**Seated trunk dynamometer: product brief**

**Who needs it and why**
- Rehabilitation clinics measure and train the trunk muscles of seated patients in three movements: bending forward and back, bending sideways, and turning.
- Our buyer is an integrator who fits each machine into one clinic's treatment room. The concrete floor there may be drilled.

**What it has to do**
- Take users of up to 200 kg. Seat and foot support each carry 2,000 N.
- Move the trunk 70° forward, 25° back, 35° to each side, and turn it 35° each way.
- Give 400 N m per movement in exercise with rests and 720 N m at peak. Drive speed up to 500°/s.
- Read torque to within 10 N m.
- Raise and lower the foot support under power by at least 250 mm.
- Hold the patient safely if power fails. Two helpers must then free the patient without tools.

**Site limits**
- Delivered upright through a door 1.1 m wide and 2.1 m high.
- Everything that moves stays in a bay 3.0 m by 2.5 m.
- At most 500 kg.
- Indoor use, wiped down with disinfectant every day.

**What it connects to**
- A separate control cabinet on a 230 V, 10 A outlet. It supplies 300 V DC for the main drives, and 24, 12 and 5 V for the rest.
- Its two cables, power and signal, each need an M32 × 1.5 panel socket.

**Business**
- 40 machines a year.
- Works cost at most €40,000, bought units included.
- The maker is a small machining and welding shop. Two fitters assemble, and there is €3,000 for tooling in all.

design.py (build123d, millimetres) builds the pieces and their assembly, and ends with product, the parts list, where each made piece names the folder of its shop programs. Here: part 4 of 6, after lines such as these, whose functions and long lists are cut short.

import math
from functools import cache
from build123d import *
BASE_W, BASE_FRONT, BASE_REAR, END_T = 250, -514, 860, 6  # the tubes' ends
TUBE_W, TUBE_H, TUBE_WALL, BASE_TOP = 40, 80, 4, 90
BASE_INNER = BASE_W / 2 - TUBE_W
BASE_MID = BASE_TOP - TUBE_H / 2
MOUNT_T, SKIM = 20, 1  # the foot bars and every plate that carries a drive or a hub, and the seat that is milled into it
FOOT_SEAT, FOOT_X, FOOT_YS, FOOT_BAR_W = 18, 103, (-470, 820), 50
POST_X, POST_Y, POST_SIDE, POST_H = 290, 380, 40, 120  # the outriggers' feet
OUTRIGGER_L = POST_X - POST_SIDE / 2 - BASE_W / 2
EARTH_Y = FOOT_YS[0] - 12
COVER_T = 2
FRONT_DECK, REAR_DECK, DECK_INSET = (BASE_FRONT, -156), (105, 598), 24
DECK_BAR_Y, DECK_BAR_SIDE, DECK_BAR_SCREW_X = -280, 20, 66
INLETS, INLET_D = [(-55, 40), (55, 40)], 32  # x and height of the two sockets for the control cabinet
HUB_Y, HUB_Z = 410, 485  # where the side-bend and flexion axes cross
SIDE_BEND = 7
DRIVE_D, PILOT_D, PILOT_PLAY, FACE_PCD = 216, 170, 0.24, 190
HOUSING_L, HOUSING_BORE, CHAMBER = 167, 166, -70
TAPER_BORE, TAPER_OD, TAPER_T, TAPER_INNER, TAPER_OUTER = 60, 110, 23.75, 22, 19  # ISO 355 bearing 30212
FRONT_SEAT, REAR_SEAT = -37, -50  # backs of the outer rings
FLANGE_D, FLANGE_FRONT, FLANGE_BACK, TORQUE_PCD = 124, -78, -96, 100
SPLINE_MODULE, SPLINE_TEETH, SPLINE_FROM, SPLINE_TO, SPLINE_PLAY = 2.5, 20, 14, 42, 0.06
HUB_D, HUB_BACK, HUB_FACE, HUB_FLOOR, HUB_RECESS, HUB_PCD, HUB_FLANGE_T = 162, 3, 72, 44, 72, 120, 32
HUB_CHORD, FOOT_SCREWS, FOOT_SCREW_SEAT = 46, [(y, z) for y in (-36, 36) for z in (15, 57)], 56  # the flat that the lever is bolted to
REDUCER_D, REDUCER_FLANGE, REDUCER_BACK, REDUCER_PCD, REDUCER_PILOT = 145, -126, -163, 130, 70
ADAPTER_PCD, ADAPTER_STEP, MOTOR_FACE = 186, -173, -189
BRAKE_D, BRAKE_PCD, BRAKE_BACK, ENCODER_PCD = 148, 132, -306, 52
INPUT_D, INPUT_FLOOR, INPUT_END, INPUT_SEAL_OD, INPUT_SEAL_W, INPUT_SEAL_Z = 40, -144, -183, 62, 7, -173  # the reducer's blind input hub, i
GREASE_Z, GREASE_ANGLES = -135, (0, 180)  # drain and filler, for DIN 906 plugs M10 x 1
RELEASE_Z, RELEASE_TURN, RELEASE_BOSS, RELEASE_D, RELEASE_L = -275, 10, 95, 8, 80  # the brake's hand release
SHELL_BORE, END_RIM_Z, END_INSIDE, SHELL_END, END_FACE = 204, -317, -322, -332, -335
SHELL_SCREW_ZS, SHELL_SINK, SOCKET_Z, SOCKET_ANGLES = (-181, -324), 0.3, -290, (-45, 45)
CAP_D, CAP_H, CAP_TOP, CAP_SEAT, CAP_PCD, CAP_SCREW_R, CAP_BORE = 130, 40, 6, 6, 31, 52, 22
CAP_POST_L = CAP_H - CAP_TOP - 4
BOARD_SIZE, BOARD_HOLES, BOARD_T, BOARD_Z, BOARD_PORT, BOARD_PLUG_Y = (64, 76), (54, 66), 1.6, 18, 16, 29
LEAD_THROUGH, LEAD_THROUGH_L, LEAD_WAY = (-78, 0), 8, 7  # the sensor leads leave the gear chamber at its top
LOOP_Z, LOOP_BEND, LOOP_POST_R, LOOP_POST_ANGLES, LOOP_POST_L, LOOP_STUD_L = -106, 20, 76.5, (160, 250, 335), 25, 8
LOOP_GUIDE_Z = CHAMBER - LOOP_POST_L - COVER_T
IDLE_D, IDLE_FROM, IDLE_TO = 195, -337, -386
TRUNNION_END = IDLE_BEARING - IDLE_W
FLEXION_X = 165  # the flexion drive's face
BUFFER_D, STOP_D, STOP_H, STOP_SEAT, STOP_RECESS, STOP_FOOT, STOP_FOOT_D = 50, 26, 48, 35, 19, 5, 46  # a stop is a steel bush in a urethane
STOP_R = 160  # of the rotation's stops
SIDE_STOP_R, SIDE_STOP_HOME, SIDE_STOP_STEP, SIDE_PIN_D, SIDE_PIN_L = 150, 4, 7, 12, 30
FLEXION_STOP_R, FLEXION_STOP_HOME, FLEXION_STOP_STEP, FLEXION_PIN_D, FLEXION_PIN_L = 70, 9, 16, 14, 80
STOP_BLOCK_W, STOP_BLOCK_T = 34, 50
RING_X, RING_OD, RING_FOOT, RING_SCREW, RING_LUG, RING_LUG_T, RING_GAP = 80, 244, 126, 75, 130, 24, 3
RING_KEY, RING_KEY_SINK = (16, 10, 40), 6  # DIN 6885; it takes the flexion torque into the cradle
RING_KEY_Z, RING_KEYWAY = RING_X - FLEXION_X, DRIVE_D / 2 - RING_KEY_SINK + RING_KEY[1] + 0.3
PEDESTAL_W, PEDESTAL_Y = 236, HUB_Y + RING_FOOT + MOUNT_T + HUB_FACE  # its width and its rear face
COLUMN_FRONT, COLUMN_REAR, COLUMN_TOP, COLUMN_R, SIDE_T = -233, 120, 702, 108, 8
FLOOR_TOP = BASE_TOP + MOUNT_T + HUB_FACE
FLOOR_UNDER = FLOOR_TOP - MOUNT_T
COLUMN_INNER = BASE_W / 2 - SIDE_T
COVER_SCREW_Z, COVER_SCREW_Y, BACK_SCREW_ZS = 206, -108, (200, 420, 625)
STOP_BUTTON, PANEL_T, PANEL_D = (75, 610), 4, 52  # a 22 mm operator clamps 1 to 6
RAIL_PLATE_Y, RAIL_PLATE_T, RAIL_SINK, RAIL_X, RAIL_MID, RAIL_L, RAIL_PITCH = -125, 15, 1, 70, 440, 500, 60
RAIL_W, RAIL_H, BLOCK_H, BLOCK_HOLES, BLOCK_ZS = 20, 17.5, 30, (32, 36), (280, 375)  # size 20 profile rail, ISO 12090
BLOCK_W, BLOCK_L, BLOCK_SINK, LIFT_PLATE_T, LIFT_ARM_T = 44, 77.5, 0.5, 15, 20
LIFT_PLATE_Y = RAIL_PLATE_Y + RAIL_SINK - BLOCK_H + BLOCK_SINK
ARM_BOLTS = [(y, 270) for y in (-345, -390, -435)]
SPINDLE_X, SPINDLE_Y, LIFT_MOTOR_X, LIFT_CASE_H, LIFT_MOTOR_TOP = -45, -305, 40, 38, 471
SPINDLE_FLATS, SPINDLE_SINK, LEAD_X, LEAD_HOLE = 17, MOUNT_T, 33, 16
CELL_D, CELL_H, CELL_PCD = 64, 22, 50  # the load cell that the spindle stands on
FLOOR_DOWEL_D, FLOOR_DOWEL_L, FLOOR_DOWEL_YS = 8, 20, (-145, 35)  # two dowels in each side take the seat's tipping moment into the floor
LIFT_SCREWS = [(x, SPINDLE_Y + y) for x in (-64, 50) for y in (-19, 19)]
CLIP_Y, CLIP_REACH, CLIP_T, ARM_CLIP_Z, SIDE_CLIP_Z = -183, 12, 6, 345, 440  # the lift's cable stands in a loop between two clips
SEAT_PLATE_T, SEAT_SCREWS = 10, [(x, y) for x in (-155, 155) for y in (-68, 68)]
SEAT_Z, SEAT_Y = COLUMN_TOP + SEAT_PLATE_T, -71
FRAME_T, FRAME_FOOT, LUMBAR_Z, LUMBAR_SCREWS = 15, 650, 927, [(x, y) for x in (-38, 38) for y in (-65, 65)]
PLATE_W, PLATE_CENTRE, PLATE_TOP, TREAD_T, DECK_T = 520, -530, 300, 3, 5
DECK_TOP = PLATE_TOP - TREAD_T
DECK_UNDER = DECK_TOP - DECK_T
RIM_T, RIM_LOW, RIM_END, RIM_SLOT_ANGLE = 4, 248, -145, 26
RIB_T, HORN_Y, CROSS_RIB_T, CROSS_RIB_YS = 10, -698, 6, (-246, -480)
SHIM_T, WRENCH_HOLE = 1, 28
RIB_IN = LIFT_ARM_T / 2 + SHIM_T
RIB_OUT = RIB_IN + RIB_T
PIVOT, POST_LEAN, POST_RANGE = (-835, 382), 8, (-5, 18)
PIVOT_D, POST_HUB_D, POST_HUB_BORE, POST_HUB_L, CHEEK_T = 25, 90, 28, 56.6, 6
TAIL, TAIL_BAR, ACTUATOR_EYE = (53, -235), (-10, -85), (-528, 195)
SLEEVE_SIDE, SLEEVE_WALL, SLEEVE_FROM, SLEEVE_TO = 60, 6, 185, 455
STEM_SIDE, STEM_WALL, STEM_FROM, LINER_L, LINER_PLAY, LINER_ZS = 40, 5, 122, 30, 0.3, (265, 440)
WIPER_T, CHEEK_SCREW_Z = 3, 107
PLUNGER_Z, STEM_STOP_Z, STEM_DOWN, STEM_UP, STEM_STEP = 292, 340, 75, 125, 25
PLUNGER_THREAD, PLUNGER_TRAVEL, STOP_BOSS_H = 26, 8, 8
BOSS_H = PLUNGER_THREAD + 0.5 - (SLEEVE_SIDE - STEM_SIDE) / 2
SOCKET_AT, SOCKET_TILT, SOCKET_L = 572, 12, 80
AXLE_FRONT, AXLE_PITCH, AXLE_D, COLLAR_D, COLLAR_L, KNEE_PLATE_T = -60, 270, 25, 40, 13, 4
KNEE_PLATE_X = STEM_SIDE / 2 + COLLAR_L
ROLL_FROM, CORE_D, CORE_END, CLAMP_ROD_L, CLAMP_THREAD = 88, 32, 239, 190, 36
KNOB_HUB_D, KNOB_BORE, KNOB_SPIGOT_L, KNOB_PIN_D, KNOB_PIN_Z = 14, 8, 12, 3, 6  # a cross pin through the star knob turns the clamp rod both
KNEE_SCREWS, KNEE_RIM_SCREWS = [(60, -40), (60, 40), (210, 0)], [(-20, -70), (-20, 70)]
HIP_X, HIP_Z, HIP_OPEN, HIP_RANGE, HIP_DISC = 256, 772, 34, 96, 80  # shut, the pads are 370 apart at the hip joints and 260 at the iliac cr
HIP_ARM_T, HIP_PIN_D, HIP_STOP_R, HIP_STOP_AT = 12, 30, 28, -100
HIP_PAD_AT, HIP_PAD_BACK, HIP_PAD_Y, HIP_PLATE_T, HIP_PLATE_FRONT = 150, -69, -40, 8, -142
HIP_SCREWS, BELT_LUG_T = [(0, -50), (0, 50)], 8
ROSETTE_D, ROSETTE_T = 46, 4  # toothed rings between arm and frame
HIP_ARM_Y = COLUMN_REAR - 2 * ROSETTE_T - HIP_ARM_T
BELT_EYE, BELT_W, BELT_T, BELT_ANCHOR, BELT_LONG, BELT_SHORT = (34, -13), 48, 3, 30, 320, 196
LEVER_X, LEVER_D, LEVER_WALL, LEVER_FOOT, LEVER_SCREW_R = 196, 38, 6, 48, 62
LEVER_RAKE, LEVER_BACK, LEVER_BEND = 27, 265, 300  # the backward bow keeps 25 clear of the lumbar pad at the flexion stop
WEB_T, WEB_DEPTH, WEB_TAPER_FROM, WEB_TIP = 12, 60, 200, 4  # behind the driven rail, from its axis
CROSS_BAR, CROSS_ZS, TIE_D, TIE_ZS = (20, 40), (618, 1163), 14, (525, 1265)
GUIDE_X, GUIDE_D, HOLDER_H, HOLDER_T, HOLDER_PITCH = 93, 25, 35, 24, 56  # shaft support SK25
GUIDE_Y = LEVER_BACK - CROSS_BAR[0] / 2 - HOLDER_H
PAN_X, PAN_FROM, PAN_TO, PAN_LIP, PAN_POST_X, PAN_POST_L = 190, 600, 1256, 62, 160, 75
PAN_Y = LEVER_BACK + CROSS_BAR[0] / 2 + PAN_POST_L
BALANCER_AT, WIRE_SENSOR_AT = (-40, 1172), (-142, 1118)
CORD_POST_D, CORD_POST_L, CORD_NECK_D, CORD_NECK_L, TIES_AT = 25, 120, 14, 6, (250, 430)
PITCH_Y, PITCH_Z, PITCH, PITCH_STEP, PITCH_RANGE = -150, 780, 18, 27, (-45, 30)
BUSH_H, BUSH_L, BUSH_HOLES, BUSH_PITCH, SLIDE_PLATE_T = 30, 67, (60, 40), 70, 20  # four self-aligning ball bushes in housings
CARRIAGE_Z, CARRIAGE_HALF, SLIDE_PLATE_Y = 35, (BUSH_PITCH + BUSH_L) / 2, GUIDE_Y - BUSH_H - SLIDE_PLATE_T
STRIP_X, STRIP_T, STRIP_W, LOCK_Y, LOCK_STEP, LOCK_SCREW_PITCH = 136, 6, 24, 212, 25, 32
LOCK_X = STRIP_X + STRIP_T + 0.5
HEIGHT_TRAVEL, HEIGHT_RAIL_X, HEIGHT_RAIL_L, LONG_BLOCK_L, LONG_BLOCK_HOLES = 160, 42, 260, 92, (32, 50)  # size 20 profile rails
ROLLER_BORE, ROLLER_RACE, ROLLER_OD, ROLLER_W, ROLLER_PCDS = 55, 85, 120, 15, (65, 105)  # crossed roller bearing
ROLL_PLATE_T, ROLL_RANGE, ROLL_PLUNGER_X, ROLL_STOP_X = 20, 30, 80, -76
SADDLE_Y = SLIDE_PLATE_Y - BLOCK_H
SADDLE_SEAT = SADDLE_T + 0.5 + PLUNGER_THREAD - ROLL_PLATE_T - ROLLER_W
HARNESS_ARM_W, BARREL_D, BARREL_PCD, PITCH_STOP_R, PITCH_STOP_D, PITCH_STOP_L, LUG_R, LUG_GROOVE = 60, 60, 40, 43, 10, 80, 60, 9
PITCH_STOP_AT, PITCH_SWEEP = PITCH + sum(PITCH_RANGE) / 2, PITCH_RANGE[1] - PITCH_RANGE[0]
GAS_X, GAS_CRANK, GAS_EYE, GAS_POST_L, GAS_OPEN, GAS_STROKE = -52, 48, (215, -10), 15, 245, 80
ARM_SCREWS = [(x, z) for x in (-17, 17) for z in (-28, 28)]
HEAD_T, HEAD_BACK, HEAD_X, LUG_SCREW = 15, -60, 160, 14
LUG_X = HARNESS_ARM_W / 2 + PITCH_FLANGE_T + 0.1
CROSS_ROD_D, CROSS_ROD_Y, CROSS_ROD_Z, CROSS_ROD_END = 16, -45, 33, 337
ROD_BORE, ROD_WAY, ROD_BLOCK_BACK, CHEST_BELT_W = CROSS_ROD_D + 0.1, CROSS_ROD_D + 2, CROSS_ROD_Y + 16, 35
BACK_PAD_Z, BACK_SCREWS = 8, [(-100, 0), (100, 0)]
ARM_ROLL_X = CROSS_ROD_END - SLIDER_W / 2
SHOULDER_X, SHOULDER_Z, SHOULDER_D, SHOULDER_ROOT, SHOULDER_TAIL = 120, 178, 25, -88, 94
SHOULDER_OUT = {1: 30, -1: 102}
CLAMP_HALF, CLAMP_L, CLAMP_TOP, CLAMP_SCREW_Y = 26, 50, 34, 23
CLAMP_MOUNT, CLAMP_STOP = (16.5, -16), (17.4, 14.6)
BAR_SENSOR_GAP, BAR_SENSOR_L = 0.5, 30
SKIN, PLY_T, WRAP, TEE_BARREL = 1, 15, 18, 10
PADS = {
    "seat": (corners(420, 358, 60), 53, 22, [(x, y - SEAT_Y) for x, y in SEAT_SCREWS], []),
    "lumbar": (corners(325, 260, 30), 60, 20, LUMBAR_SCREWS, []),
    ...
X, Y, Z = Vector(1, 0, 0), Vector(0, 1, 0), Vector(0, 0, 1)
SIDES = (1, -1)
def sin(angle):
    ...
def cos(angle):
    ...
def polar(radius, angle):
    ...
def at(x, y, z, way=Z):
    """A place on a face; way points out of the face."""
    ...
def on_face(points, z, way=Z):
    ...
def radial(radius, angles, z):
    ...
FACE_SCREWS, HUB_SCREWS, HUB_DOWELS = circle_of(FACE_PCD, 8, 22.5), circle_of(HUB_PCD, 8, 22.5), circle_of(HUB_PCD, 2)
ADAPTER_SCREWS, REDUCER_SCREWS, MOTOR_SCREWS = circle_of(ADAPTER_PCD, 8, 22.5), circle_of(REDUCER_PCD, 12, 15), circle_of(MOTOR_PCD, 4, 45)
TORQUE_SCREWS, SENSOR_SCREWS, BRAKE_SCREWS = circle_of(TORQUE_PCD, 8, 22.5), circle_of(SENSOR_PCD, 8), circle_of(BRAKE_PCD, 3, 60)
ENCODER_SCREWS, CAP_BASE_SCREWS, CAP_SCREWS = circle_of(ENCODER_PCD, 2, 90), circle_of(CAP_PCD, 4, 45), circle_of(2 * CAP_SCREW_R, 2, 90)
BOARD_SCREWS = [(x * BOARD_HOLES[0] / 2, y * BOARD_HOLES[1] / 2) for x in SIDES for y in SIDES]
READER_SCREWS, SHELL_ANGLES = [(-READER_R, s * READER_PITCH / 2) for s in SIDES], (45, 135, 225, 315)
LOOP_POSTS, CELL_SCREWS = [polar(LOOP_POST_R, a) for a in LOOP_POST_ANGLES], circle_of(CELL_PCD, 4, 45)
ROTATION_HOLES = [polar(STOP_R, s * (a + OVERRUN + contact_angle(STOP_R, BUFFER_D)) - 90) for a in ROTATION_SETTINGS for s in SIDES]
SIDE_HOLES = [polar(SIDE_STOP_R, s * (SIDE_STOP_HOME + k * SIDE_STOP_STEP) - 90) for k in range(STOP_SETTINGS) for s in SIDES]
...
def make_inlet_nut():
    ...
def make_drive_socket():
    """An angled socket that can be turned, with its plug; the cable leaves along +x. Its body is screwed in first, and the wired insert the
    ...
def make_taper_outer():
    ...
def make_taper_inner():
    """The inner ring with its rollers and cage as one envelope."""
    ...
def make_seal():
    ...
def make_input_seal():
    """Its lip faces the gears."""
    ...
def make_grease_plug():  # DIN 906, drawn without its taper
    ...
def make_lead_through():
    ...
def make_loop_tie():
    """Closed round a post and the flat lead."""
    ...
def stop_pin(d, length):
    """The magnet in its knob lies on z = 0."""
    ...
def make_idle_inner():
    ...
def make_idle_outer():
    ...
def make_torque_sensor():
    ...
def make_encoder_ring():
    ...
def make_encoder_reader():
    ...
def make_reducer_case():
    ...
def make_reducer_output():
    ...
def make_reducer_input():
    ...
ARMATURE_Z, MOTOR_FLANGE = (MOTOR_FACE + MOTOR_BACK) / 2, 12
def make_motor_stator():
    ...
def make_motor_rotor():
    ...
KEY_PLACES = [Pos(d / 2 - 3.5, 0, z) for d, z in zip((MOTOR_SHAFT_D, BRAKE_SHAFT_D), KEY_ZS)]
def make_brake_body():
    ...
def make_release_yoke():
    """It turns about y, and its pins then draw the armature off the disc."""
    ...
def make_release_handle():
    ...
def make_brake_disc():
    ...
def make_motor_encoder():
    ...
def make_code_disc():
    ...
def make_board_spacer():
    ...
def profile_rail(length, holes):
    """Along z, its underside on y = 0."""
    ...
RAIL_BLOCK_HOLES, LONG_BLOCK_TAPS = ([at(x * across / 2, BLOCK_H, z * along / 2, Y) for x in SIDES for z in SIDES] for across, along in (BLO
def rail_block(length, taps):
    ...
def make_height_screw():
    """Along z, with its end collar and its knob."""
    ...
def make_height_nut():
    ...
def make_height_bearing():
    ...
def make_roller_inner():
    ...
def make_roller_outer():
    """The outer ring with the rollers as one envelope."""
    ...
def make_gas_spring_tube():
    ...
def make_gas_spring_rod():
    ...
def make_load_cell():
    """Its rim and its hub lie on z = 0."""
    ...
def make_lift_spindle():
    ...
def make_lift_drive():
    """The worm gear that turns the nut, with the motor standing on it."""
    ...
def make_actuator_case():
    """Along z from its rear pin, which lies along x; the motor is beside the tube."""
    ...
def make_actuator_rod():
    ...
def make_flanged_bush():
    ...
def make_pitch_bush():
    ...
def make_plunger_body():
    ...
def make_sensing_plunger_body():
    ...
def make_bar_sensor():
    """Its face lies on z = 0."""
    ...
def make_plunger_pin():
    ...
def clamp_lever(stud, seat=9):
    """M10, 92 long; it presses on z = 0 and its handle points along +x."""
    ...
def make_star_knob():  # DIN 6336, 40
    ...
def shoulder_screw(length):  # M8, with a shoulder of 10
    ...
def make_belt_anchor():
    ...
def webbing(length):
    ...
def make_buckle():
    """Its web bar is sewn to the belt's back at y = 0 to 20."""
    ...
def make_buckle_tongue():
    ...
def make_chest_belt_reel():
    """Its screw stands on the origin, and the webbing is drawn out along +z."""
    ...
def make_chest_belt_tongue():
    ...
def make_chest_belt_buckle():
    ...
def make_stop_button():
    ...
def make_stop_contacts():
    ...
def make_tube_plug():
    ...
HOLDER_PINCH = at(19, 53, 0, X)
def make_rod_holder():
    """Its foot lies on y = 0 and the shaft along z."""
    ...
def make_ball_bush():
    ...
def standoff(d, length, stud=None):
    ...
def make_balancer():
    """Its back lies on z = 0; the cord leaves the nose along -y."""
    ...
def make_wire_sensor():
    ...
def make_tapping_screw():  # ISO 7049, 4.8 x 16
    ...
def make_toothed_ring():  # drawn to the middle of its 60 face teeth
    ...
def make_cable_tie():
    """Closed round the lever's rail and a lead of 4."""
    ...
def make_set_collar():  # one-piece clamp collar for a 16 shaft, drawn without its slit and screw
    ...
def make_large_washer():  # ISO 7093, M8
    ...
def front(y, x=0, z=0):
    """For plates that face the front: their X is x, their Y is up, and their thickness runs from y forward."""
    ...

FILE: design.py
def side(x, y=0, z=0):
    """For plates that face the side: their X is y, their Y is up, and their thickness runs from x to the right."""
    return Location(Plane((x, y, z), x_dir=Y, z_dir=X))


def pair(x, thickness, y=0, z=0):
    """A right and a left plate whose inner faces lie at x."""
    return [side(x, y, z), side(-x - thickness, y, z)]


def inside(frames, places):
    """Each of the places in each of the frames."""
    listed = lambda item: item if isinstance(item, list) else [item]
    return [frame * place for frame in listed(frames) for place in listed(places)]


def point(frame, *local):
    return list((frame * Pos(*local)).position)


def way(frame, local=Z):
    return (frame * Pos(local)).position - frame.position


def aimed(origin, axis, handle):
    return Location(Plane(origin, x_dir=handle, z_dir=axis))


FLIP, ORIGIN = Rot(180, 0, 0), Location()
CRADLE = LEVER = Pos(0, HUB_Y, HUB_Z) * Rot(0, SIDE_BEND, 0)
ROTATION, LATERAL, FLEXION = CASES = [aimed((0, 0, FLOOR_TOP - SKIM), -Z, Y), aimed((0, PEDESTAL_Y - SKIM, HUB_Z), -Y, -Z), CRADLE * aimed((FLEXION_X, 0, 0), X, -Z)]
HUBS = [ROTATION, LATERAL * Rot(0, 0, -SIDE_BEND)]
MOTORS = [case * Rot(0, 0, 180) for case in CASES]  # the flat on their terminal side leaves room for the lead-through
RELEASES = [case * Pos(0, 0, RELEASE_Z) for case in CASES]
LEVER_HUB = FLEXION * Rot(0, 0, 180 - LEVER_RAKE)
OUTPUTS = [*HUBS, FLEXION * Rot(0, 0, (180 - LEVER_RAKE) % (360 / SPLINE_TEETH))]
CAP_FACES = (END_FACE, END_FACE, TRUNNION_END)
CAPS = [case * Pos(0, 0, face) * FLIP for case, face in zip(CASES, CAP_FACES)]
TAPERS = [Pos(0, 0, FRONT_SEAT), Pos(0, 0, REAR_SEAT) * FLIP]
LOOP_POST_PLACES = [Rot(0, 0, a) * Pos(LOOP_POST_R, 0, z) * FLIP for z, angles in ((CHAMBER, LOOP_POST_ANGLES), (LOOP_GUIDE_Z, LOOP_POST_ANGLES[:1])) for a in angles]
SHELL_SCREWS = [p for z in SHELL_SCREW_ZS for p in radial(DRIVE_D / 2 - SHELL_SINK, SHELL_ANGLES, z)]
SOCKETS = [case * Rot(0, 0, a) * aimed((DRIVE_D / 2, 0, SOCKET_Z), X, -Y * a if case is FLEXION else Z) for case in CASES for a in SOCKET_ANGLES]
PEDESTAL, CRADLE_PLATE = front(PEDESTAL_Y, z=HUB_Z), CRADLE * front(RING_FOOT + MOUNT_T)
RINGS = inside(CRADLE, pair(RING_X - MOUNT_T / 2, MOUNT_T))
BUFFERS = [*on_face(ROTATION_HOLES[:2], BASE_TOP + MOUNT_T), at(0, -STOP_R, FLOOR_UNDER, -Z)]
CELL = Pos(SPINDLE_X, SPINDLE_Y, FLOOR_UNDER)

EARTH = Pos(0, EARTH_Y, FOOT_SEAT + MOUNT_T)
RAILS = [Pos(s * RAIL_X, RAIL_PLATE_Y + RAIL_SINK, 0) * Rot(0, 0, 180) for s in SIDES]
STOP_PLACE = aimed((-BASE_W / 2, *STOP_BUTTON), -X, -Y)
CABLE_CLIPS = [aimed((LIFT_ARM_T / 2, CLIP_Y, ARM_CLIP_Z), X, -Y), aimed((COLUMN_INNER, CLIP_Y, SIDE_CLIP_Z), -X, -Y)]
POST = Pos(0, *PIVOT) * Rot(-POST_LEAN, 0, 0)
KNEE = POST * Pos(0, 0, SOCKET_AT) * Rot(SOCKET_TILT, 0, 0)
KNEE_PLUNGER = POST * at(0, -SLEEVE_SIDE / 2 - BOSS_H, PLUNGER_Z, -Y)
LINERS = [POST * Pos(0, 0, z) for z in LINER_ZS] + [KNEE * front(s * (SOCKET_L - LINER_L) / 2) for s in SIDES]
KNEE_SIDES = [KNEE * Pos(0, AXLE_FRONT, 0) * Rot(0, a, 0) * side(0) for a in (0, 180)]
KNEE_AXLES = inside(KNEE_SIDES, [Pos(0, 0), Pos(AXLE_PITCH, 0)])
KNEE_PADS = inside(KNEE_SIDES, Pos(0, 0, KNEE_PLATE_X + KNEE_PLATE_T))
EYE = Vector(0, *ACTUATOR_EYE)


def actuator_span(lean):
    """From the rear pin to the tail pin, with the post leant so much further back."""
    return (POST * Rot(-lean, 0, 0) * Pos(0, *TAIL)).position - EYE


ACTUATOR = aimed(EYE, actuator_span(0), X)
CLIP_PINS = [POST * side(-POST_OUT, *TAIL), side(-RIB_OUT, *ACTUATOR_EYE)]
WASHERS = [POST * side(POST_OUT), *inside(KNEE_AXLES, Pos(0, 0, CORE_END))]

HIP_Y = HIP_ARM_Y + HIP_ARM_T / 2
HIPS = {s: aimed((s * HIP_X, HIP_Y, HIP_Z), -Y * s, (s * cos(HIP_OPEN), 0, sin(HIP_OPEN))) for s in SIDES}
HIP_PADS = [HIPS[s] * aimed((HIP_PAD_AT, HIP_PAD_BACK, s * (HIP_Y - HIP_PAD_Y)), Y, X) for s in SIDES]
BELT_EYES = [front(HIP_PLATE_FRONT - BELT_LUG_T, *point(HIPS[s], *BELT_EYE)[::2]) for s in SIDES]
BELTS = inside(BELT_EYES, Pos(0, 0, 0.25))

HARNESS = LEVER * Pos(0, PITCH_Y, PITCH_Z)
HEAD = HARNESS * Rot(PITCH, 0, 0)
SLIDE_PLATE, HEAD_PLATE, PAN = LEVER * front(GUIDE_Y - BUSH_H, z=PITCH_Z), HEAD * front(HEAD_BACK), LEVER * front(PAN_Y)
HOLDERS = [LEVER * Pos(s * GUIDE_X, GUIDE_Y + HOLDER_H, z) * Rot(0, 0, 180) for z in CROSS_ZS for s in SIDES]
LOCK_BLOCK = LEVER * aimed((LOCK_X, LOCK_Y, PITCH_Z + CARRIAGE_Z), X, -Z)
LOCK_PLUNGER = LOCK_BLOCK * Pos(0, 0, PLUNGER_THREAD) * Rot(0, 0, -90)
HEIGHT_RAILS = [LEVER * Pos(s * HEIGHT_RAIL_X, SLIDE_PLATE_Y, PITCH_Z) * Rot(0, 0, 180) for s in SIDES]
HEIGHT_SCREW = LEVER * Pos(0, SLIDE_PLATE_Y - BLOCK_H / 2, PITCH_Z)
SADDLE = LEVER * front(SADDLE_Y, z=PITCH_Z)
ROLLER = SADDLE * Pos(0, 0, SADDLE_SEAT)
ROLL_PLATE = ROLLER * Pos(0, 0, ROLLER_W)
ROLL_PLUNGER = ROLL_PLATE * Pos(ROLL_PLUNGER_X, 0, ROLL_PLATE_T) * Rot(0, 0, 180)
GAS_PINS = [HARNESS * Pos(GAS_X, *GAS_EYE), HEAD * Pos(GAS_X, 0, -GAS_CRANK)]
GAS_SPAN = GAS_PINS[1].position - GAS_PINS[0].position
GAS_SPRING = aimed(GAS_PINS[0].position, GAS_SPAN, way(LEVER, X))
GAS_POST = HARNESS * at(-HARNESS_ARM_W / 2, *GAS_EYE, -X)
PITCH_PLUNGER = HARNESS * Pos(0, 0, PLUNGER_SEAT)
CHEST_BELT = [HEAD * aimed((s * (HEAD_X - HEAD_T / 2), ROD_BLOCK_BACK, 0), Y, X * s) for s in SIDES]
CORD_ENDS = inside(SLIDE_PLATE, on_face(CORD_POSTS, -CORD_POST_L, -Z))
ARM_AXLES = [HEAD * front(HEAD_BACK, s * ARM_ROLL_X) for s in SIDES]
ROD_ENDS = [HEAD * at(s * CROSS_ROD_END, y, z, X * s) for s in SIDES for y, z in CROSS_RODS]
CLAMPS = [HEAD * Pos(s * SHOULDER_X, HEAD_BACK + CLAMP_L / 2, SHOULDER_Z) * Rot(0, 0, 90 - 90 * s) * front(CLAMP_L / 2) for s in SIDES]
BAR_SENSORS = inside(CLAMPS, at(0, -SHOULDER_D / 2 - BAR_SENSOR_GAP, CLAMP_L / 2, Y))
BARS = [HEAD * front(SHOULDER_ROOT, s * SHOULDER_X, SHOULDER_Z) * Rot(0, 0, s * SHOULDER_OUT[s] - 90) for s in SIDES]
SEAT, LUMBAR, BACK = Pos(0, SEAT_Y, SEAT_Z), front(COLUMN_REAR, z=LUMBAR_Z), HEAD_PLATE * Pos(0, BACK_PAD_Z, HEAD_T)
PAD_FRAMES = [(SEAT, "seat"), (LUMBAR, "lumbar"), (BACK, "back"), *[(frame, "hip") for frame in HIP_PADS]]

if __name__ == "__main__":
    assembly = Compound(children=[
        *[front(BASE_REAR, s * (BASE_W - TUBE_W) / 2, BASE_MID) for s in SIDES] * make_base_tube(),  # Base tube
        front(BASE_FRONT) * make_front_plate(),  # Front plate-1
        front(BASE_REAR + END_T) * make_rear_plate(),  # Rear plate-1
        *[Pos(0, y, FOOT_SEAT) for y in FOOT_YS] * make_foot_bar(),  # Foot bar
        Pos(0, DECK_BAR_Y, BASE_TOP) * make_deck_bar(),  # Deck bar-1
        *pair(BASE_W / 2, OUTRIGGER_L, POST_Y, BASE_MID) * make_outrigger(),  # Outrigger
        *[Pos(s * POST_X, POST_Y, FOOT_SEAT) for s in SIDES] * make_foot_post(),  # Foot post
        Pos(0, 0, BASE_TOP) * make_hub_plate(),  # Hub plate-1
        PEDESTAL * make_pedestal(),  # Pedestal-1
        *pair(BASE_INNER - 10, 10, PEDESTAL_Y, FOOT_SEAT) * make_gusset(),  # Gusset
        *[Pos(s * x, y) for x, y in [*[(FOOT_X, y) for y in FOOT_YS], (POST_X, POST_Y)] for s in SIDES] * make_levelling_foot(),  # Levelling foot
        Pos(0, 0, BASE_TOP) * make_front_deck(),  # Front deck-1
        Pos(0, 0, BASE_TOP) * make_rear_deck(),  # Rear deck-1
        *on_face(DECK_SCREWS[FRONT_DECK] + DECK_SCREWS[REAR_DECK], BASE_TOP + COVER_T) * button_screw(4, 8),  # Deck screw
        *on_face(DECK_BAR_SCREWS, BASE_TOP + COVER_T) * button_screw(6, 12),  # Deck bar screw
        *on_face(DECK_PORTS[FRONT_DECK] + DECK_PORTS[REAR_DECK], BASE_TOP) * make_grommet(),  # Deck grommet
        front(BASE_FRONT - END_T, *INLETS[0]) * make_inlet_socket(),  # Inlet socket-1
        front(BASE_FRONT - END_T, *INLETS[1]) * make_inlet_socket(),  # Signal inlet-1
        *[at(x, BASE_FRONT, z, Y) for x, z in INLETS] * make_inlet_nut(),  # Inlet nut
        EARTH * make_lock_washer(),  # Earth lock washer-1
        EARTH * Pos(0, 0, 0.7) * make_earth_lug(),  # Earth lug-1
        EARTH * Pos(0, 0, 1.7) * cap_screw(6, 10),  # Earth screw-1
        *BUFFERS * make_stop_bush(),  # Stop bush
        *inside(BUFFERS, Pos(0, 0, STOP_FOOT)) * make_buffer(),  # Buffer
        *inside(BUFFERS, Pos(0, 0, STOP_SEAT)) * cap_screw(12, 50),  # Buffer screw
        *inside(PEDESTAL, on_face(SIDE_HOLES[:2], 0, -Z)) * stop_pin(SIDE_PIN_D, SIDE_PIN_L),  # Side stop pin

        *CASES * make_gear_housing(),  # Gear housing
        *inside(CASES, radial(DRIVE_D / 2 - 0.5, GREASE_ANGLES, GREASE_Z)) * make_grease_plug(),  # Grease plug
        *inside(CASES, TAPERS) * make_taper_outer(),  # Taper bearing outer ring
        *inside(OUTPUTS, TAPERS) * make_taper_inner(),  # Taper bearing inner ring
        *inside(OUTPUTS, Pos(0, 0, REAR_SEAT - TAPER_T + TAPER_INNER)) * make_preload_spacer(),  # Preload spacer
        *CASES * make_seal(),  # Shaft seal
        *OUTPUTS * make_output_shaft(),  # Output shaft
        *HUBS * make_output_hub(),  # Output hub
        LEVER_HUB * make_lever_hub(),  # Lever hub-1
        *inside(OUTPUTS, Pos(0, 0, HUB_FLOOR)) * make_hub_washer(),  # Hub washer
        *inside(OUTPUTS, Pos(0, 0, HUB_FLOOR + 10)) * cap_screw(16, 40),  # Preload screw
        *OUTPUTS * make_encoder_ring(),  # Output encoder ring
        *CASES * make_encoder_reader(),  # Output encoder reader
        *inside(CASES, on_face(READER_SCREWS, CHAMBER - 4.5, -Z)) * cap_screw(3, 10),  # Reader screw
        *OUTPUTS * make_torque_sensor(),  # Torque sensor
        *inside(OUTPUTS, on_face(TORQUE_SCREWS, FLANGE_FRONT - 11)) * cap_screw(10, 25),  # Flange screw
        *inside(OUTPUTS, on_face(SENSOR_SCREWS, FLANGE_BACK - 10.5)) * cap_screw(12, 25),  # Sensor screw
        *CASES * make_reducer_case(),  # Reducer case
        *OUTPUTS * make_reducer_output(),  # Reducer output
        *MOTORS * make_reducer_input(),  # Reducer input
        *inside(CASES, on_face(REDUCER_SCREWS, REDUCER_FLANGE)) * cap_screw(8, 50),  # Reducer screw
        *CASES * make_motor_adapter(),  # Motor adapter
        *inside(CASES, on_face(ADAPTER_SCREWS, MOTOR_FACE + 9, -Z)) * cap_screw(8, 30),  # Adapter screw
        *inside(CASES, Pos(0, 0, INPUT_SEAL_Z)) * make_input_seal(),  # Input seal
        *inside(CASES, at(*LEAD_THROUGH, MOTOR_FACE, -Z)) * make_lead_through(),  # Lead-through
        *inside(CASES, LOOP_POST_PLACES) * standoff(4, LOOP_POST_L, LOOP_STUD_L),  # Loop post
        *inside(CASES, Rot(0, 0, LOOP_POST_ANGLES[0]) * Pos(LOOP_POST_R, 0, LOOP_Z)) * make_loop_tie(),  # Loop tie
        *inside(CASES, Pos(0, 0, LOOP_GUIDE_Z)) * make_loop_guide(),  # Loop guide
        *inside(CASES, on_face(LOOP_POSTS[1:], LOOP_GUIDE_Z, -Z)) * button_screw(4, 8),  # Loop guide screw
        *MOTORS * make_motor_stator(),  # Motor stator
        *MOTORS * make_motor_rotor(),  # Motor rotor
        *inside(MOTORS, KEY_PLACES) * parallel_key(6, 6, 20),  # Shaft key
        *inside(CASES, on_face(MOTOR_SCREWS, MOTOR_FACE - MOTOR_FLANGE, -Z)) * cap_screw(10, 25),  # Motor screw
        *MOTORS * make_brake_body(),  # Brake body
        *MOTORS * make_brake_disc(),  # Brake disc
        *inside(MOTORS, on_face(BRAKE_SCREWS, BRAKE_BACK, -Z)) * cap_screw(6, 65),  # Brake screw
        *RELEASES * make_release_yoke(),  # Release yoke
        *inside(RELEASES, at(RELEASE_BOSS, 0, 0, X)) * make_release_handle(),  # Release handle
        *MOTORS * make_motor_encoder(),  # Motor encoder
        *MOTORS * make_code_disc(),  # Code disc
        *inside(CASES, on_face(ENCODER_SCREWS, BRAKE_BACK - 3, -Z)) * cap_screw(3, 10),  # Encoder screw
        *CASES * make_motor_shell(),  # Motor shell
        *inside(CASES, SHELL_SCREWS) * sunk_screw(5, 12),  # Shell screw
        *SOCKETS[::2] * make_drive_socket(),  # Drive socket
        *SOCKETS[1::2] * make_drive_socket(),  # Signal socket
        *CASES[:2] * make_end_plate(),  # End plate
        FLEXION * make_trunnion_plate(),  # Trunnion plate-1

        *CAPS * make_cap_base(),  # Cap base
        *inside(CAPS, on_face(CAP_BASE_SCREWS, CAP_SEAT + 4)) * cap_screw(4, 16),  # Cap base screw
        *inside(CAPS, on_face(BOARD_SCREWS, CAP_SEAT + 4)) * make_board_spacer(),  # Board spacer
        *inside(CAPS, Pos(0, 0, BOARD_Z)) * make_amplifier_board(),  # Amplifier board
        *inside(CAPS, on_face(BOARD_SCREWS, BOARD_Z + BOARD_T)) * cap_screw(3, 16),  # Board screw
        *inside(CAPS, on_face(CAP_SCREWS, CAP_SEAT + 4)) * standoff(4, CAP_POST_L),  # Cap standoff
        *inside(CAPS, Pos(0, 0, CAP_SEAT)) * make_cap(),  # Cap
        *inside(CAPS, on_face(CAP_SCREWS, CAP_SEAT + CAP_H)) * button_screw(4, 12),  # Cap screw
        *inside(CASES[:2], on_face(FACE_SCREWS, MOUNT_T - SKIM)) * cap_screw(10, 40),  # Face screw
        *inside(HUBS, on_face(HUB_SCREWS, HUB_FACE + MOUNT_T - SKIM)) * cap_screw(10, 40),  # Hub screw
        *inside(HUBS, on_face(HUB_DOWELS, HUB_FACE - 15)) * dowel(10, 32),  # Hub dowel

        CRADLE_PLATE * make_cradle_plate(),  # Cradle plate-1
        *RINGS * make_cradle_ring(),  # Cradle ring
        *RINGS * make_cradle_cap(),  # Cradle cap
        *inside(CRADLE_PLATE, on_face([(x * RING_X, y * RING_SCREW) for x in SIDES for y in SIDES], 13, -Z)) * cap_screw(12, 25),  # Cradle screw
        *inside(RINGS, [at(-RING_GAP / 2 - RING_LUG_T, s * RING_LUG, MOUNT_T / 2, -X) for s in SIDES]) * cap_screw(10, 45),  # Pinch screw
        FLEXION * Pos(0, DRIVE_D / 2 - RING_KEY_SINK, RING_KEY_Z) * Rot(0, 0, 90) * parallel_key(*RING_KEY),  # Ring key-1
        CRADLE_PLATE * Pos(0, 0, -STOP_BLOCK_T) * make_stop_block(),  # Stop block-1
        *inside(CRADLE_PLATE, on_face(STOP_BLOCK_SCREWS, MOUNT_T)) * cap_screw(10, 40),  # Stop block screw
        *inside(LEVER_HUB, on_face(FLEXION_HOLES[:2], HUB_FACE)) * stop_pin(FLEXION_PIN_D, FLEXION_PIN_L),  # Flexion stop pin
        LEVER_HUB * make_idle_hub(),  # Idle hub-1
        FLEXION * Pos(0, 0, TRUNNION_END) * make_idle_inner(),  # Idle bearing inner ring-1
        LEVER_HUB * Pos(0, 0, TRUNNION_END) * make_idle_outer(),  # Idle bearing outer ring-1

        side(COLUMN_INNER) * make_right_column_side(),  # Right column side-1
        side(-BASE_W / 2) * make_left_column_side(),  # Left column side-1
        Pos(0, 0, FLOOR_UNDER) * make_column_floor(),  # Column floor-1
        front(RAIL_PLATE_Y + RAIL_PLATE_T) * make_rail_plate(),  # Rail plate-1
        *[at(s * BASE_W / 2, y, z, X * s) for s in SIDES for y, z in COLUMN_SCREWS] * button_screw(8, 25),  # Column screw
        *[at(s * BASE_W / 2, y, z, -X * s) for s in SIDES for y, z in FLOOR_DOWELS] * dowel(FLOOR_DOWEL_D, FLOOR_DOWEL_L),  # Floor dowel
        Pos(0, 0, COLUMN_TOP) * make_seat_plate(),  # Seat plate-1
        front(COLUMN_REAR + FRAME_T) * make_back_frame(),  # Back frame-1
        ORIGIN * make_column_cover(),  # Column cover-1
        front(COLUMN_REAR + COVER_T) * make_back_cover(),  # Back cover-1
        *[p for s in SIDES for p in (front(COLUMN_FRONT - COVER_T, s * COVER_SCREW_X, COVER_SCREW_Z), at(s * COVER_SCREW_X, COVER_SCREW_Y, COLUMN_TOP + COVER_T))] * button_screw(4, 10),  # Cover screw
        *[at(s * COVER_SCREW_X, COLUMN_REAR + COVER_T, z, Y) for s in SIDES for z in BACK_SCREW_ZS] * button_screw(4, 10),  # Back cover screw
        *CABLE_CLIPS * make_cable_clip(),  # Cable clip
        CABLE_CLIPS[0] * at(0, 0, -LIFT_ARM_T, -Z) * button_screw(5, 25),  # Arm clip screw-1
        CABLE_CLIPS[1] * at(0, 0, -SIDE_T, -Z) * button_screw(5, 12),  # Side clip screw-1
        STOP_PLACE * make_stop_button(),  # Stop button-1
        STOP_PLACE * make_stop_contacts(),  # Stop contacts-1
        *inside(RAILS, Pos(0, 0, RAIL_MID)) * profile_rail(RAIL_L, RAIL_HOLES),  # Profile rail
        *inside(RAILS, [at(0, RAIL_H - 8.5, RAIL_MID + z, Y) for z in RAIL_HOLES]) * cap_screw(5, 20),  # Rail screw
        *inside(RAILS, [Pos(0, 0, z) for z in BLOCK_ZS]) * rail_block(BLOCK_L, RAIL_BLOCK_HOLES),  # Rail block
        front(LIFT_PLATE_Y) * make_lift_plate(),  # Lift plate-1
        *[front(LIFT_PLATE_Y - LIFT_PLATE_T, x, z) for x, z in BLOCK_SCREWS] * cap_screw(5, 20),  # Block screw
        side(-LIFT_ARM_T / 2) * make_lift_arm(),  # Lift arm-1
        Pos(SPINDLE_X, SPINDLE_Y, FLOOR_TOP) * make_lift_spindle(),  # Lift spindle-1
        CELL * make_load_cell(),  # Load cell-1
        *inside(CELL, on_face(CELL_SCREWS, 7 - CELL_H, -Z)) * cap_screw(6, 30),  # Load cell screw
        CELL * at(0, 0, -CELL_H, -Z) * cap_screw(10, 40),  # Spindle screw-1
        Pos(SPINDLE_X, SPINDLE_Y, DECK_TOP) * make_lift_drive(),  # Lift drive-1
        *on_face(LIFT_SCREWS, DECK_UNDER, -Z) * cap_screw(8, 16),  # Lift drive screw

        Pos(0, 0, DECK_UNDER) * make_deck(),  # Deck-1
        Pos(0, PLATE_CENTRE, RIM_LOW) * make_rim(),  # Rim-1
        *pair(RIB_IN, RIB_T) * make_rib(),  # Rib
        *pair(LIFT_ARM_T / 2, SHIM_T) * make_rib_shim(),  # Rib shim
        *[Pos(0, y - CROSS_RIB_T / 2, DECK_UNDER) * Rot(0, 0, a) * front(CROSS_RIB_T / 2, RIB_OUT) for a in (0, 180) for y in CROSS_RIB_YS] * make_cross_rib(),  # Cross rib
        side(-POST_HUB_L / 2, *PIVOT) * make_post_hub(),  # Post hub-1
        *[at(s * POST_HUB_L / 2, *PIVOT, X * s) for s in SIDES] * make_flanged_bush(),  # Post bush
        Pos(LEAD_X, SPINDLE_Y, DECK_UNDER) * make_lead_grommet(),  # Lead grommet-1
        Pos(0, 0, DECK_TOP) * make_tread(),  # Tread-1
        *[side(RIB_OUT, y, z) for y, z in ARM_BOLTS] * cap_screw(12, 60),  # Arm bolt
        *[at(-RIB_OUT, y, z, -X) for y, z in ARM_BOLTS] * make_lock_nut(),  # Arm nut

        *inside(POST, pair(SLEEVE_SIDE / 2, CHEEK_T)) * make_cheek(),  # Cheek
        *[POST * at(s * POST_OUT, 0, CHEEK_SCREW_Z, X * s) for s in SIDES] * button_screw(6, 12),  # Cheek screw
        POST * Pos(0, 0, SLEEVE_FROM) * make_post_tube(),  # Post tube-1
        POST * Pos(0, 0, SLEEVE_TO) * make_post_wiper(),  # Post wiper-1
        POST * side(-SLEEVE_SIDE / 2, *TAIL_BAR) * make_tail_bar(),  # Tail bar-1
        KNEE_PLUNGER * Pos(0, 0, -BOSS_H) * make_plunger_boss(),  # Plunger boss-1
        KNEE_PLUNGER * make_plunger_body(),  # Plunger body-1
        KNEE_PLUNGER * make_plunger_pin(),  # Plunger pin-1
        POST * side(-POST_OUT) * make_pivot_pin(),  # Pivot pin-1
        *WASHERS * make_end_washer(),  # End washer
        *inside(WASHERS, Pos(0, 0, WASHER_T)) * sunk_screw(8, 20),  # End screw
        ACTUATOR * make_actuator_case(),  # Actuator case-1
        ACTUATOR * Pos(0, 0, actuator_span(0).length) * make_actuator_rod(),  # Actuator rod-1
        CLIP_PINS[0] * clevis_pin(2 * POST_OUT),  # Tail pin-1
        CLIP_PINS[1] * clevis_pin(2 * RIB_OUT),  # Eye pin-1
        *[pin * Pos(0, 0, 2 * half + 0.62) for pin, half in zip(CLIP_PINS, (POST_OUT, RIB_OUT))] * make_clip(),  # Pin clip
        *[POST * at(s * 12.7, *TAIL, X * s) for s in SIDES] * make_tail_sleeve(),  # Tail sleeve
        *inside(LINERS, Pos(0, 0, -LINER_L / 2)) * make_liner(),  # Liner
        *inside(LINERS, at(0, SLEEVE_SIDE / 2, 0, Y)) * button_screw(4, 8),  # Liner screw
        POST * at(0, SLEEVE_SIDE / 2, STEM_STOP_Z, Y) * make_stop_boss(),  # Stop boss-1
        POST * at(0, SLEEVE_SIDE / 2 + STOP_BOSS_H, STEM_STOP_Z, Y) * cap_screw(8, 25),  # Stem stop screw-1
        POST * Pos(0, 0, STEM_FROM) * make_knee_stem(),  # Knee stem-1
        KNEE * front(0) * make_knee_socket(),  # Knee socket-1
        KNEE * Pos(0, 0, SLEEVE_SIDE / 2) * make_clamp_boss(),  # Clamp boss-1
        KNEE * Pos(0, 0, STEM_SIDE / 2) * make_clamp_rod(),  # Clamp rod-1
        KNEE * Pos(0, 0, STEM_SIDE / 2 + CLAMP_ROD_L) * make_star_knob(),  # Star knob-1
        KNEE * at(-KNOB_HUB_D / 2, 0, STEM_SIDE / 2 + CLAMP_ROD_L + KNOB_PIN_Z, X) * dowel(KNOB_PIN_D, KNOB_HUB_D),  # Knob pin-1
        KNEE * Pos(0, AXLE_FRONT, 0) * Rot(-90, 0, 0) * make_knee_beam(),  # Knee beam-1
        *KNEE_AXLES[:2] * make_knee_axle(),  # Knee axle
        *inside(KNEE_AXLES, Pos(0, 0, STEM_SIDE / 2)) * make_axle_collar(),  # Axle collar
        *inside(KNEE_SIDES, Pos(0, 0, KNEE_PLATE_X)) * make_knee_plate(),  # Knee plate
        *inside(KNEE_SIDES, on_face(KNEE_SCREWS, KNEE_PLATE_X, -Z)) * make_wood_screw(),  # Knee pad screw
        *inside(KNEE_SIDES, on_face(KNEE_RIM_SCREWS, KNEE_PLATE_X, -Z)) * make_tapping_screw(),  # Knee rim screw
        *KNEE_PADS * make_knee_pad_board(),  # Knee pad board
        *KNEE_PADS * make_knee_pad_foam(),  # Knee pad foam
        *KNEE_PADS * make_knee_pad_cover(),  # Knee pad cover
        *inside(KNEE_AXLES, Pos(0, 0, CORE_END - CORE_L)) * make_roll_core(),  # Roll core
        *inside(KNEE_AXLES, Pos(0, 0, ROLL_FROM)) * make_thigh_roll_foam(),  # Thigh roll foam
        *inside(KNEE_AXLES, Pos(0, 0, ROLL_FROM)) * make_thigh_roll_cover(),  # Thigh roll cover

        SEAT * make_seat_board(),  # Seat board-1
        SEAT * make_seat_foam(),  # Seat foam-1
        SEAT * make_seat_cover(),  # Seat cover-1
        LUMBAR * make_lumbar_pad_board(),  # Lumbar pad board-1
        LUMBAR * make_lumbar_pad_foam(),  # Lumbar pad foam-1
        LUMBAR * make_lumbar_pad_cover(),  # Lumbar pad cover-1
        *[frame * p for frame, pad in PAD_FRAMES for p in on_face(PADS[pad][3], PLY_T)] * make_tee_nut(),  # Tee nut
        *inside(SEAT, on_face(PADS["seat"][3], -SEAT_PLATE_T, -Z)) * cap_screw(8, 25),  # Pad screw
        *inside(LUMBAR, on_face(LUMBAR_SCREWS, -FRAME_T, -Z)) * cap_screw(8, 30),  # Lumbar pad screw
        *[HIPS[s] * Pos(0, 0, -HIP_ARM_T / 2) for s in SIDES] * make_hip_arm(),  # Hip arm
        *[at(s * HIP_X, HIP_ARM_Y, HIP_Z, Y) for s in SIDES] * make_hip_boss(),  # Hip boss
        *[front(COLUMN_REAR - k * ROSETTE_T, s * HIP_X, HIP_Z) for k in (1, 0) for s in SIDES] * make_toothed_ring(),  # Toothed ring
        *[HIPS[s] * aimed((HIP_PAD_AT, HIP_PAD_BACK - (1 + s) * HIP_PLATE_T / 2, s * (HIP_Y - HIP_PLATE_FRONT)), Y * s, X) for s in SIDES] * make_hip_plate(),  # Hip plate
        *[HIPS[s] * Pos(0, 0, s * (HIP_Y - HIP_PLATE_FRONT) - (1 - s) * BELT_LUG_T / 2) for s in SIDES] * make_belt_lug(),  # Belt lug
        *[HIPS[s] * at(*polar(HIP_STOP_R, HIP_STOP_AT), s * HIP_ARM_T / 2, -Z * s) for s in SIDES] * dowel(8, 28),  # Hip stop pin
        *[at(s * HIP_X, COLUMN_REAR + FRAME_T, HIP_Z, Y) for s in SIDES] * make_hip_washer(),  # Hip washer
        *[aimed((s * HIP_X, COLUMN_REAR + FRAME_T + 5, HIP_Z), Y, -Z) for s in SIDES] * clamp_lever(25),  # Hip lever
        *HIP_PADS * make_hip_pad_board(),  # Hip pad board
        *HIP_PADS * make_hip_pad_foam(),  # Hip pad foam
        *HIP_PADS * make_hip_pad_cover(),  # Hip pad cover
        *inside(HIP_PADS, on_face(HIP_SCREWS, -HIP_PLATE_T, -Z)) * button_screw(8, 20),  # Hip pad screw
        *BELT_EYES * shoulder_screw(3.5),  # Belt screw
        *BELTS * make_belt_anchor(),  # Belt anchor
        BELTS[0] * webbing(BELT_SHORT),  # Short belt-1
        BELTS[1] * webbing(BELT_LONG),  # Long belt-1
        BELTS[0] * Pos(0, -BELT_SHORT) * make_buckle_tongue(),  # Buckle tongue-1
        BELTS[1] * Pos(0, -BELT_LONG) * make_buckle(),  # Buckle-1

        *[LEVER * Pos(s * LEVER_X, 0) for s in SIDES] * make_lever_rail(),  # Lever rail
        *[LEVER * Pos(0, LEVER_BACK, z) for z in CROSS_ZS] * make_cross_bar(),  # Cross bar
        *[LEVER * side(LEVER_D / 2 - LEVER_X, y, z) for y, z in zip(TIE_YS, TIE_ZS)] * make_tie_rod(),  # Tie rod
        LEVER * side(STRIP_X) * make_index_strip(),  # Index strip-1
        *[LEVER * front(HOOK_END[0], s * LEVER_X, HOOK_END[1]) for s in SIDES] * make_tube_plug(),  # Tube plug
        LEVER_HUB * make_lever_foot(),  # Lever foot-1
        LEVER_HUB * Pos(0, 0, RAIL_AXIS_Z + WEB_T / 2) * FLIP * make_lever_web(),  # Lever web-1
        *inside(LEVER_HUB, [at(FOOT_SCREW_SEAT, y, z, X) for y, z in FOOT_SCREWS]) * cap_screw(10, 25),  # Lever screw
        *[LEVER * aimed(RAKE * along - X * LEVER_X, RAKE, X) for along in TIES_AT] * make_cable_tie(),  # Cable tie
        LEVER_HUB * at(LEVER_SCREW_R, 0, IDLE_TO, -Z) * sunk_screw(8, 45),  # Idle hub screw-1
        *HOLDERS * make_rod_holder(),  # Rod holder
        *inside(HOLDERS, HOLDER_PINCH * Pos(0, 0, -7)) * cap_screw(6, 30),  # Holder pinch screw
        *inside(HOLDERS, [at(s * HOLDER_PITCH / 2, 12, 0, Y) for s in SIDES]) * cap_screw(6, 25),  # Holder screw
        *[LEVER * Pos(s * GUIDE_X, GUIDE_Y, GUIDE_FROM) for s in SIDES] * make_guide_rod(),  # Guide rod
        *inside(PAN, on_face(PAN_SCREWS, PAN_POST_L, -Z)) * standoff(8, PAN_POST_L),  # Pan standoff
        LEVER * Pos(0, PAN_Y) * make_back_pan(),  # Back pan-1
        *inside(PAN, on_face(PAN_SCREWS, -COVER_T, -Z)) * button_screw(8, 16),  # Pan screw
        PAN * Pos(*BALANCER_AT) * make_balancer(),  # Balancer-1
        PAN * Pos(*WIRE_SENSOR_AT) * make_wire_sensor(),  # Draw-wire sensor-1
        *inside(PAN, on_face(PAN_UNIT_SCREWS, -COVER_T, -Z)) * button_screw(5, 12),  # Pan unit screw

        *[LEVER * Pos(x, GUIDE_Y, PITCH_Z + z) for x, z in BUSHES] * make_ball_bush(),  # Ball bush
        SLIDE_PLATE * make_slide_plate(),  # Slide plate-1
        *inside(SLIDE_PLATE, on_face(BUSH_SCREWS, SLIDE_PLATE_T - 11)) * cap_screw(10, 25),  # Slide screw
        LOCK_BLOCK * make_lock_block(),  # Lock block-1
        *inside(SLIDE_PLATE, on_face(LOCK_SCREWS, SLIDE_PLATE_T - 9)) * cap_screw(8, 25),  # Lock block screw
        LOCK_PLUNGER * make_sensing_plunger_body(),  # Lock plunger body-1
        LOCK_PLUNGER * make_plunger_pin(),  # Lock plunger pin-1
        SLIDE_PLATE * at(*CORD_POSTS[0], 0, -Z) * make_balancer_post(),  # Balancer post-1
        SLIDE_PLATE * at(*CORD_POSTS[0], SLIDE_PLATE_T - 11) * cap_screw(10, 30),  # Balancer post screw-1
        SLIDE_PLATE * at(*CORD_POSTS[1], 0, -Z) * standoff(8, CORD_POST_L),  # Cord post-1
        *CORD_ENDS * make_large_washer(),  # Cord washer
        *inside(CORD_ENDS, Pos(0, 0, 2)) * button_screw(8, 16),  # Cord screw
        *inside(HEIGHT_RAILS, Pos(0, 0, -HEIGHT_TRAVEL / 2)) * profile_rail(HEIGHT_RAIL_L, HEIGHT_RAIL_HOLES),  # Height rail
        *inside(SLIDE_PLATE, on_face(HEIGHT_RAIL_SCREWS, SLIDE_PLATE_T + RAIL_H - 8.5)) * cap_screw(5, 25),  # Height rail screw
        *HEIGHT_RAILS * rail_block(LONG_BLOCK_L, LONG_BLOCK_TAPS),  # Height block
        HEIGHT_SCREW * make_height_screw(),  # Height screw-1
        HEIGHT_SCREW * make_height_nut(),  # Height nut-1
        HEIGHT_SCREW * make_height_bearing(),  # Height bearing-1
        *inside(SLIDE_PLATE, on_face(SCREW_BEARING_SCREWS, 0, -Z)) * cap_screw(6, 30),  # Height bearing screw

        SADDLE * make_saddle(),  # Saddle-1
        *inside(SADDLE, on_face(SADDLE_SCREWS, SADDLE_GRIP)) * cap_screw(5, 16),  # Saddle screw
        *inside(SADDLE, on_face(NUT_SCREWS, SADDLE_SEAT - 7)) * cap_screw(6, 20),  # Height nut screw
        ROLLER * make_roller_inner(),  # Roll bearing inner ring-1
        ROLLER * make_roller_outer(),  # Roll bearing outer ring-1
        *inside(ROLLER, on_face(INNER_RING_SCREWS, ROLLER_W - 5.5)) * cap_screw(5, 25),  # Roll bearing screw
        ROLL_PLATE * make_roll_plate(),  # Roll plate-1
        *inside(ROLL_PLATE, on_face(OUTER_RING_SCREWS, ROLL_PLATE_T - 6)) * cap_screw(5, 25),  # Roll plate screw
        ROLL_PLATE * Pos(ROLL_STOP_X, 0, -14) * dowel(8, 32),  # Roll stop pin-1
        ROLL_PLUNGER * make_sensing_plunger_body(),  # Roll plunger body-1
        ROLL_PLUNGER * make_plunger_pin(),  # Roll plunger pin-1
        HARNESS * side(0) * make_harness_arm(),  # Harness arm-1
        *[HARNESS * at(s * HARNESS_ARM_W / 2, 0, 0, X * s) for s in SIDES] * make_pitch_bush(),  # Pitch bush
        PITCH_PLUNGER * make_sensing_plunger_body(),  # Pitch plunger body-1
        PITCH_PLUNGER * make_plunger_pin(),  # Pitch plunger pin-1
        *inside(ROLL_PLATE, on_face(ARM_SCREWS, 11, -Z)) * cap_screw(10, 30),  # Harness arm screw
        HARNESS * side(-PITCH_STOP_L / 2, *polar(PITCH_STOP_R, PITCH_STOP_AT)) * dowel(PITCH_STOP_D, PITCH_STOP_L),  # Pitch stop pin-1
        GAS_POST * standoff(8, GAS_POST_L),  # Gas spring post-1
        GAS_SPRING * make_gas_spring_tube(),  # Gas spring tube-1
        GAS_SPRING * Pos(0, 0, GAS_SPAN.length) * make_gas_spring_rod(),  # Gas spring rod-1
        *[GAS_POST * Pos(0, 0, GAS_POST_L), HEAD * at(-LUG_X - HEAD_T, 0, -GAS_CRANK, -X)] * shoulder_screw(12),  # Gas spring screw
        HEAD * side(-LUG_X) * make_pitch_barrel(),  # Pitch barrel-1
        *[HEAD * aimed((s * LUG_X, 0, 0), X * s, Y) for s in SIDES] * make_head_lug(),  # Head lug
        *[HEAD * at(s * (LUG_X + HEAD_T), y, z, X * s) for s in SIDES for y, z in BARREL_SCREWS] * cap_screw(8, 30),  # Barrel screw
        HEAD_PLATE * make_head_plate(),  # Head plate-1
        *inside(HEAD, pair(HEAD_X - HEAD_T, HEAD_T)) * make_rod_block(),  # Rod block
        *inside(HEAD_PLATE, on_face(LUG_SCREWS + SHOULDER_SCREWS, HEAD_T - 9)) * cap_screw(8, 20),  # Head screw
        BACK * make_back_pad_board(),  # Back pad board-1
        BACK * make_back_pad_foam(),  # Back pad foam-1
        BACK * make_back_pad_cover(),  # Back pad cover-1
        *inside(BACK, on_face(BACK_SCREWS, -HEAD_T, -Z)) * cap_screw(8, 30),  # Back pad screw
        CHEST_BELT[0] * make_chest_belt_reel(),  # Chest belt reel-1
        CHEST_BELT[0] * make_chest_belt_tongue(),  # Chest belt tongue-1
        CHEST_BELT[1] * make_chest_belt_buckle(),  # Chest belt buckle-1
        *inside(CHEST_BELT, Pos(0, 0, 3)) * cap_screw(8, 16),  # Chest belt screw
        *[HEAD * side(0, y, z) for y, z in CROSS_RODS] * make_cross_rod(),  # Cross rod
        *inside(ROD_ENDS, Pos(0, 0, HEAD_X - CROSS_ROD_END)) * make_set_collar(),  # Rod collar
        *ROD_ENDS * make_large_washer(),  # Rod washer
        *inside(ROD_ENDS, Pos(0, 0, 2)) * button_screw(8, 16),  # Rod screw
        *[HEAD * side(s * ARM_ROLL_X, CROSS_ROD_Y) for s in SIDES] * make_slider(),  # Slider
        *[HEAD * aimed((s * ARM_ROLL_X, CROSS_ROD_Y, -CROSS_ROD_Z - CROSS_ROD_D / 2 - 20), -Z, Y) for s in SIDES] * clamp_lever(20),  # Slider lever
        *ARM_AXLES * make_arm_axle(),  # Arm axle
        *inside(ARM_AXLES, at(0, 0, -SLIDER_T, -Z)) * cap_screw(10, 50),  # Arm axle screw
        *inside(ARM_AXLES, Pos(0, 0, 2)) * make_arm_roll_foam(),  # Arm roll foam
        *inside(ARM_AXLES, Pos(0, 0, 2)) * make_arm_roll_cover(),  # Arm roll cover
        *CLAMPS * make_shoulder_clamp(),  # Shoulder clamp
        *BAR_SENSORS * make_bar_sensor(),  # Bar sensor
        *[clamp * aimed((CLAMP_HALF, CLAMP_SCREW_Y, CLAMP_L / 2), X, -Z * s) for clamp, s in zip(CLAMPS, SIDES)] * clamp_lever(50, 30),  # Shoulder lever
        *[HEAD * at(s * (SHOULDER_X - CLAMP_MOUNT[0]), HEAD_BACK + CLAMP_L, SHOULDER_Z + CLAMP_MOUNT[1], Y) for s in SIDES] * cap_screw(8, 16),  # Inner stop screw
        *[HEAD * at(s * (SHOULDER_X + CLAMP_STOP[0]), HEAD_BACK + CLAMP_L, SHOULDER_Z + CLAMP_STOP[1], Y) for s in SIDES] * cap_screw(6, 10),  # Outer stop screw
        *BARS * make_shoulder_bar(),  # Shoulder bar
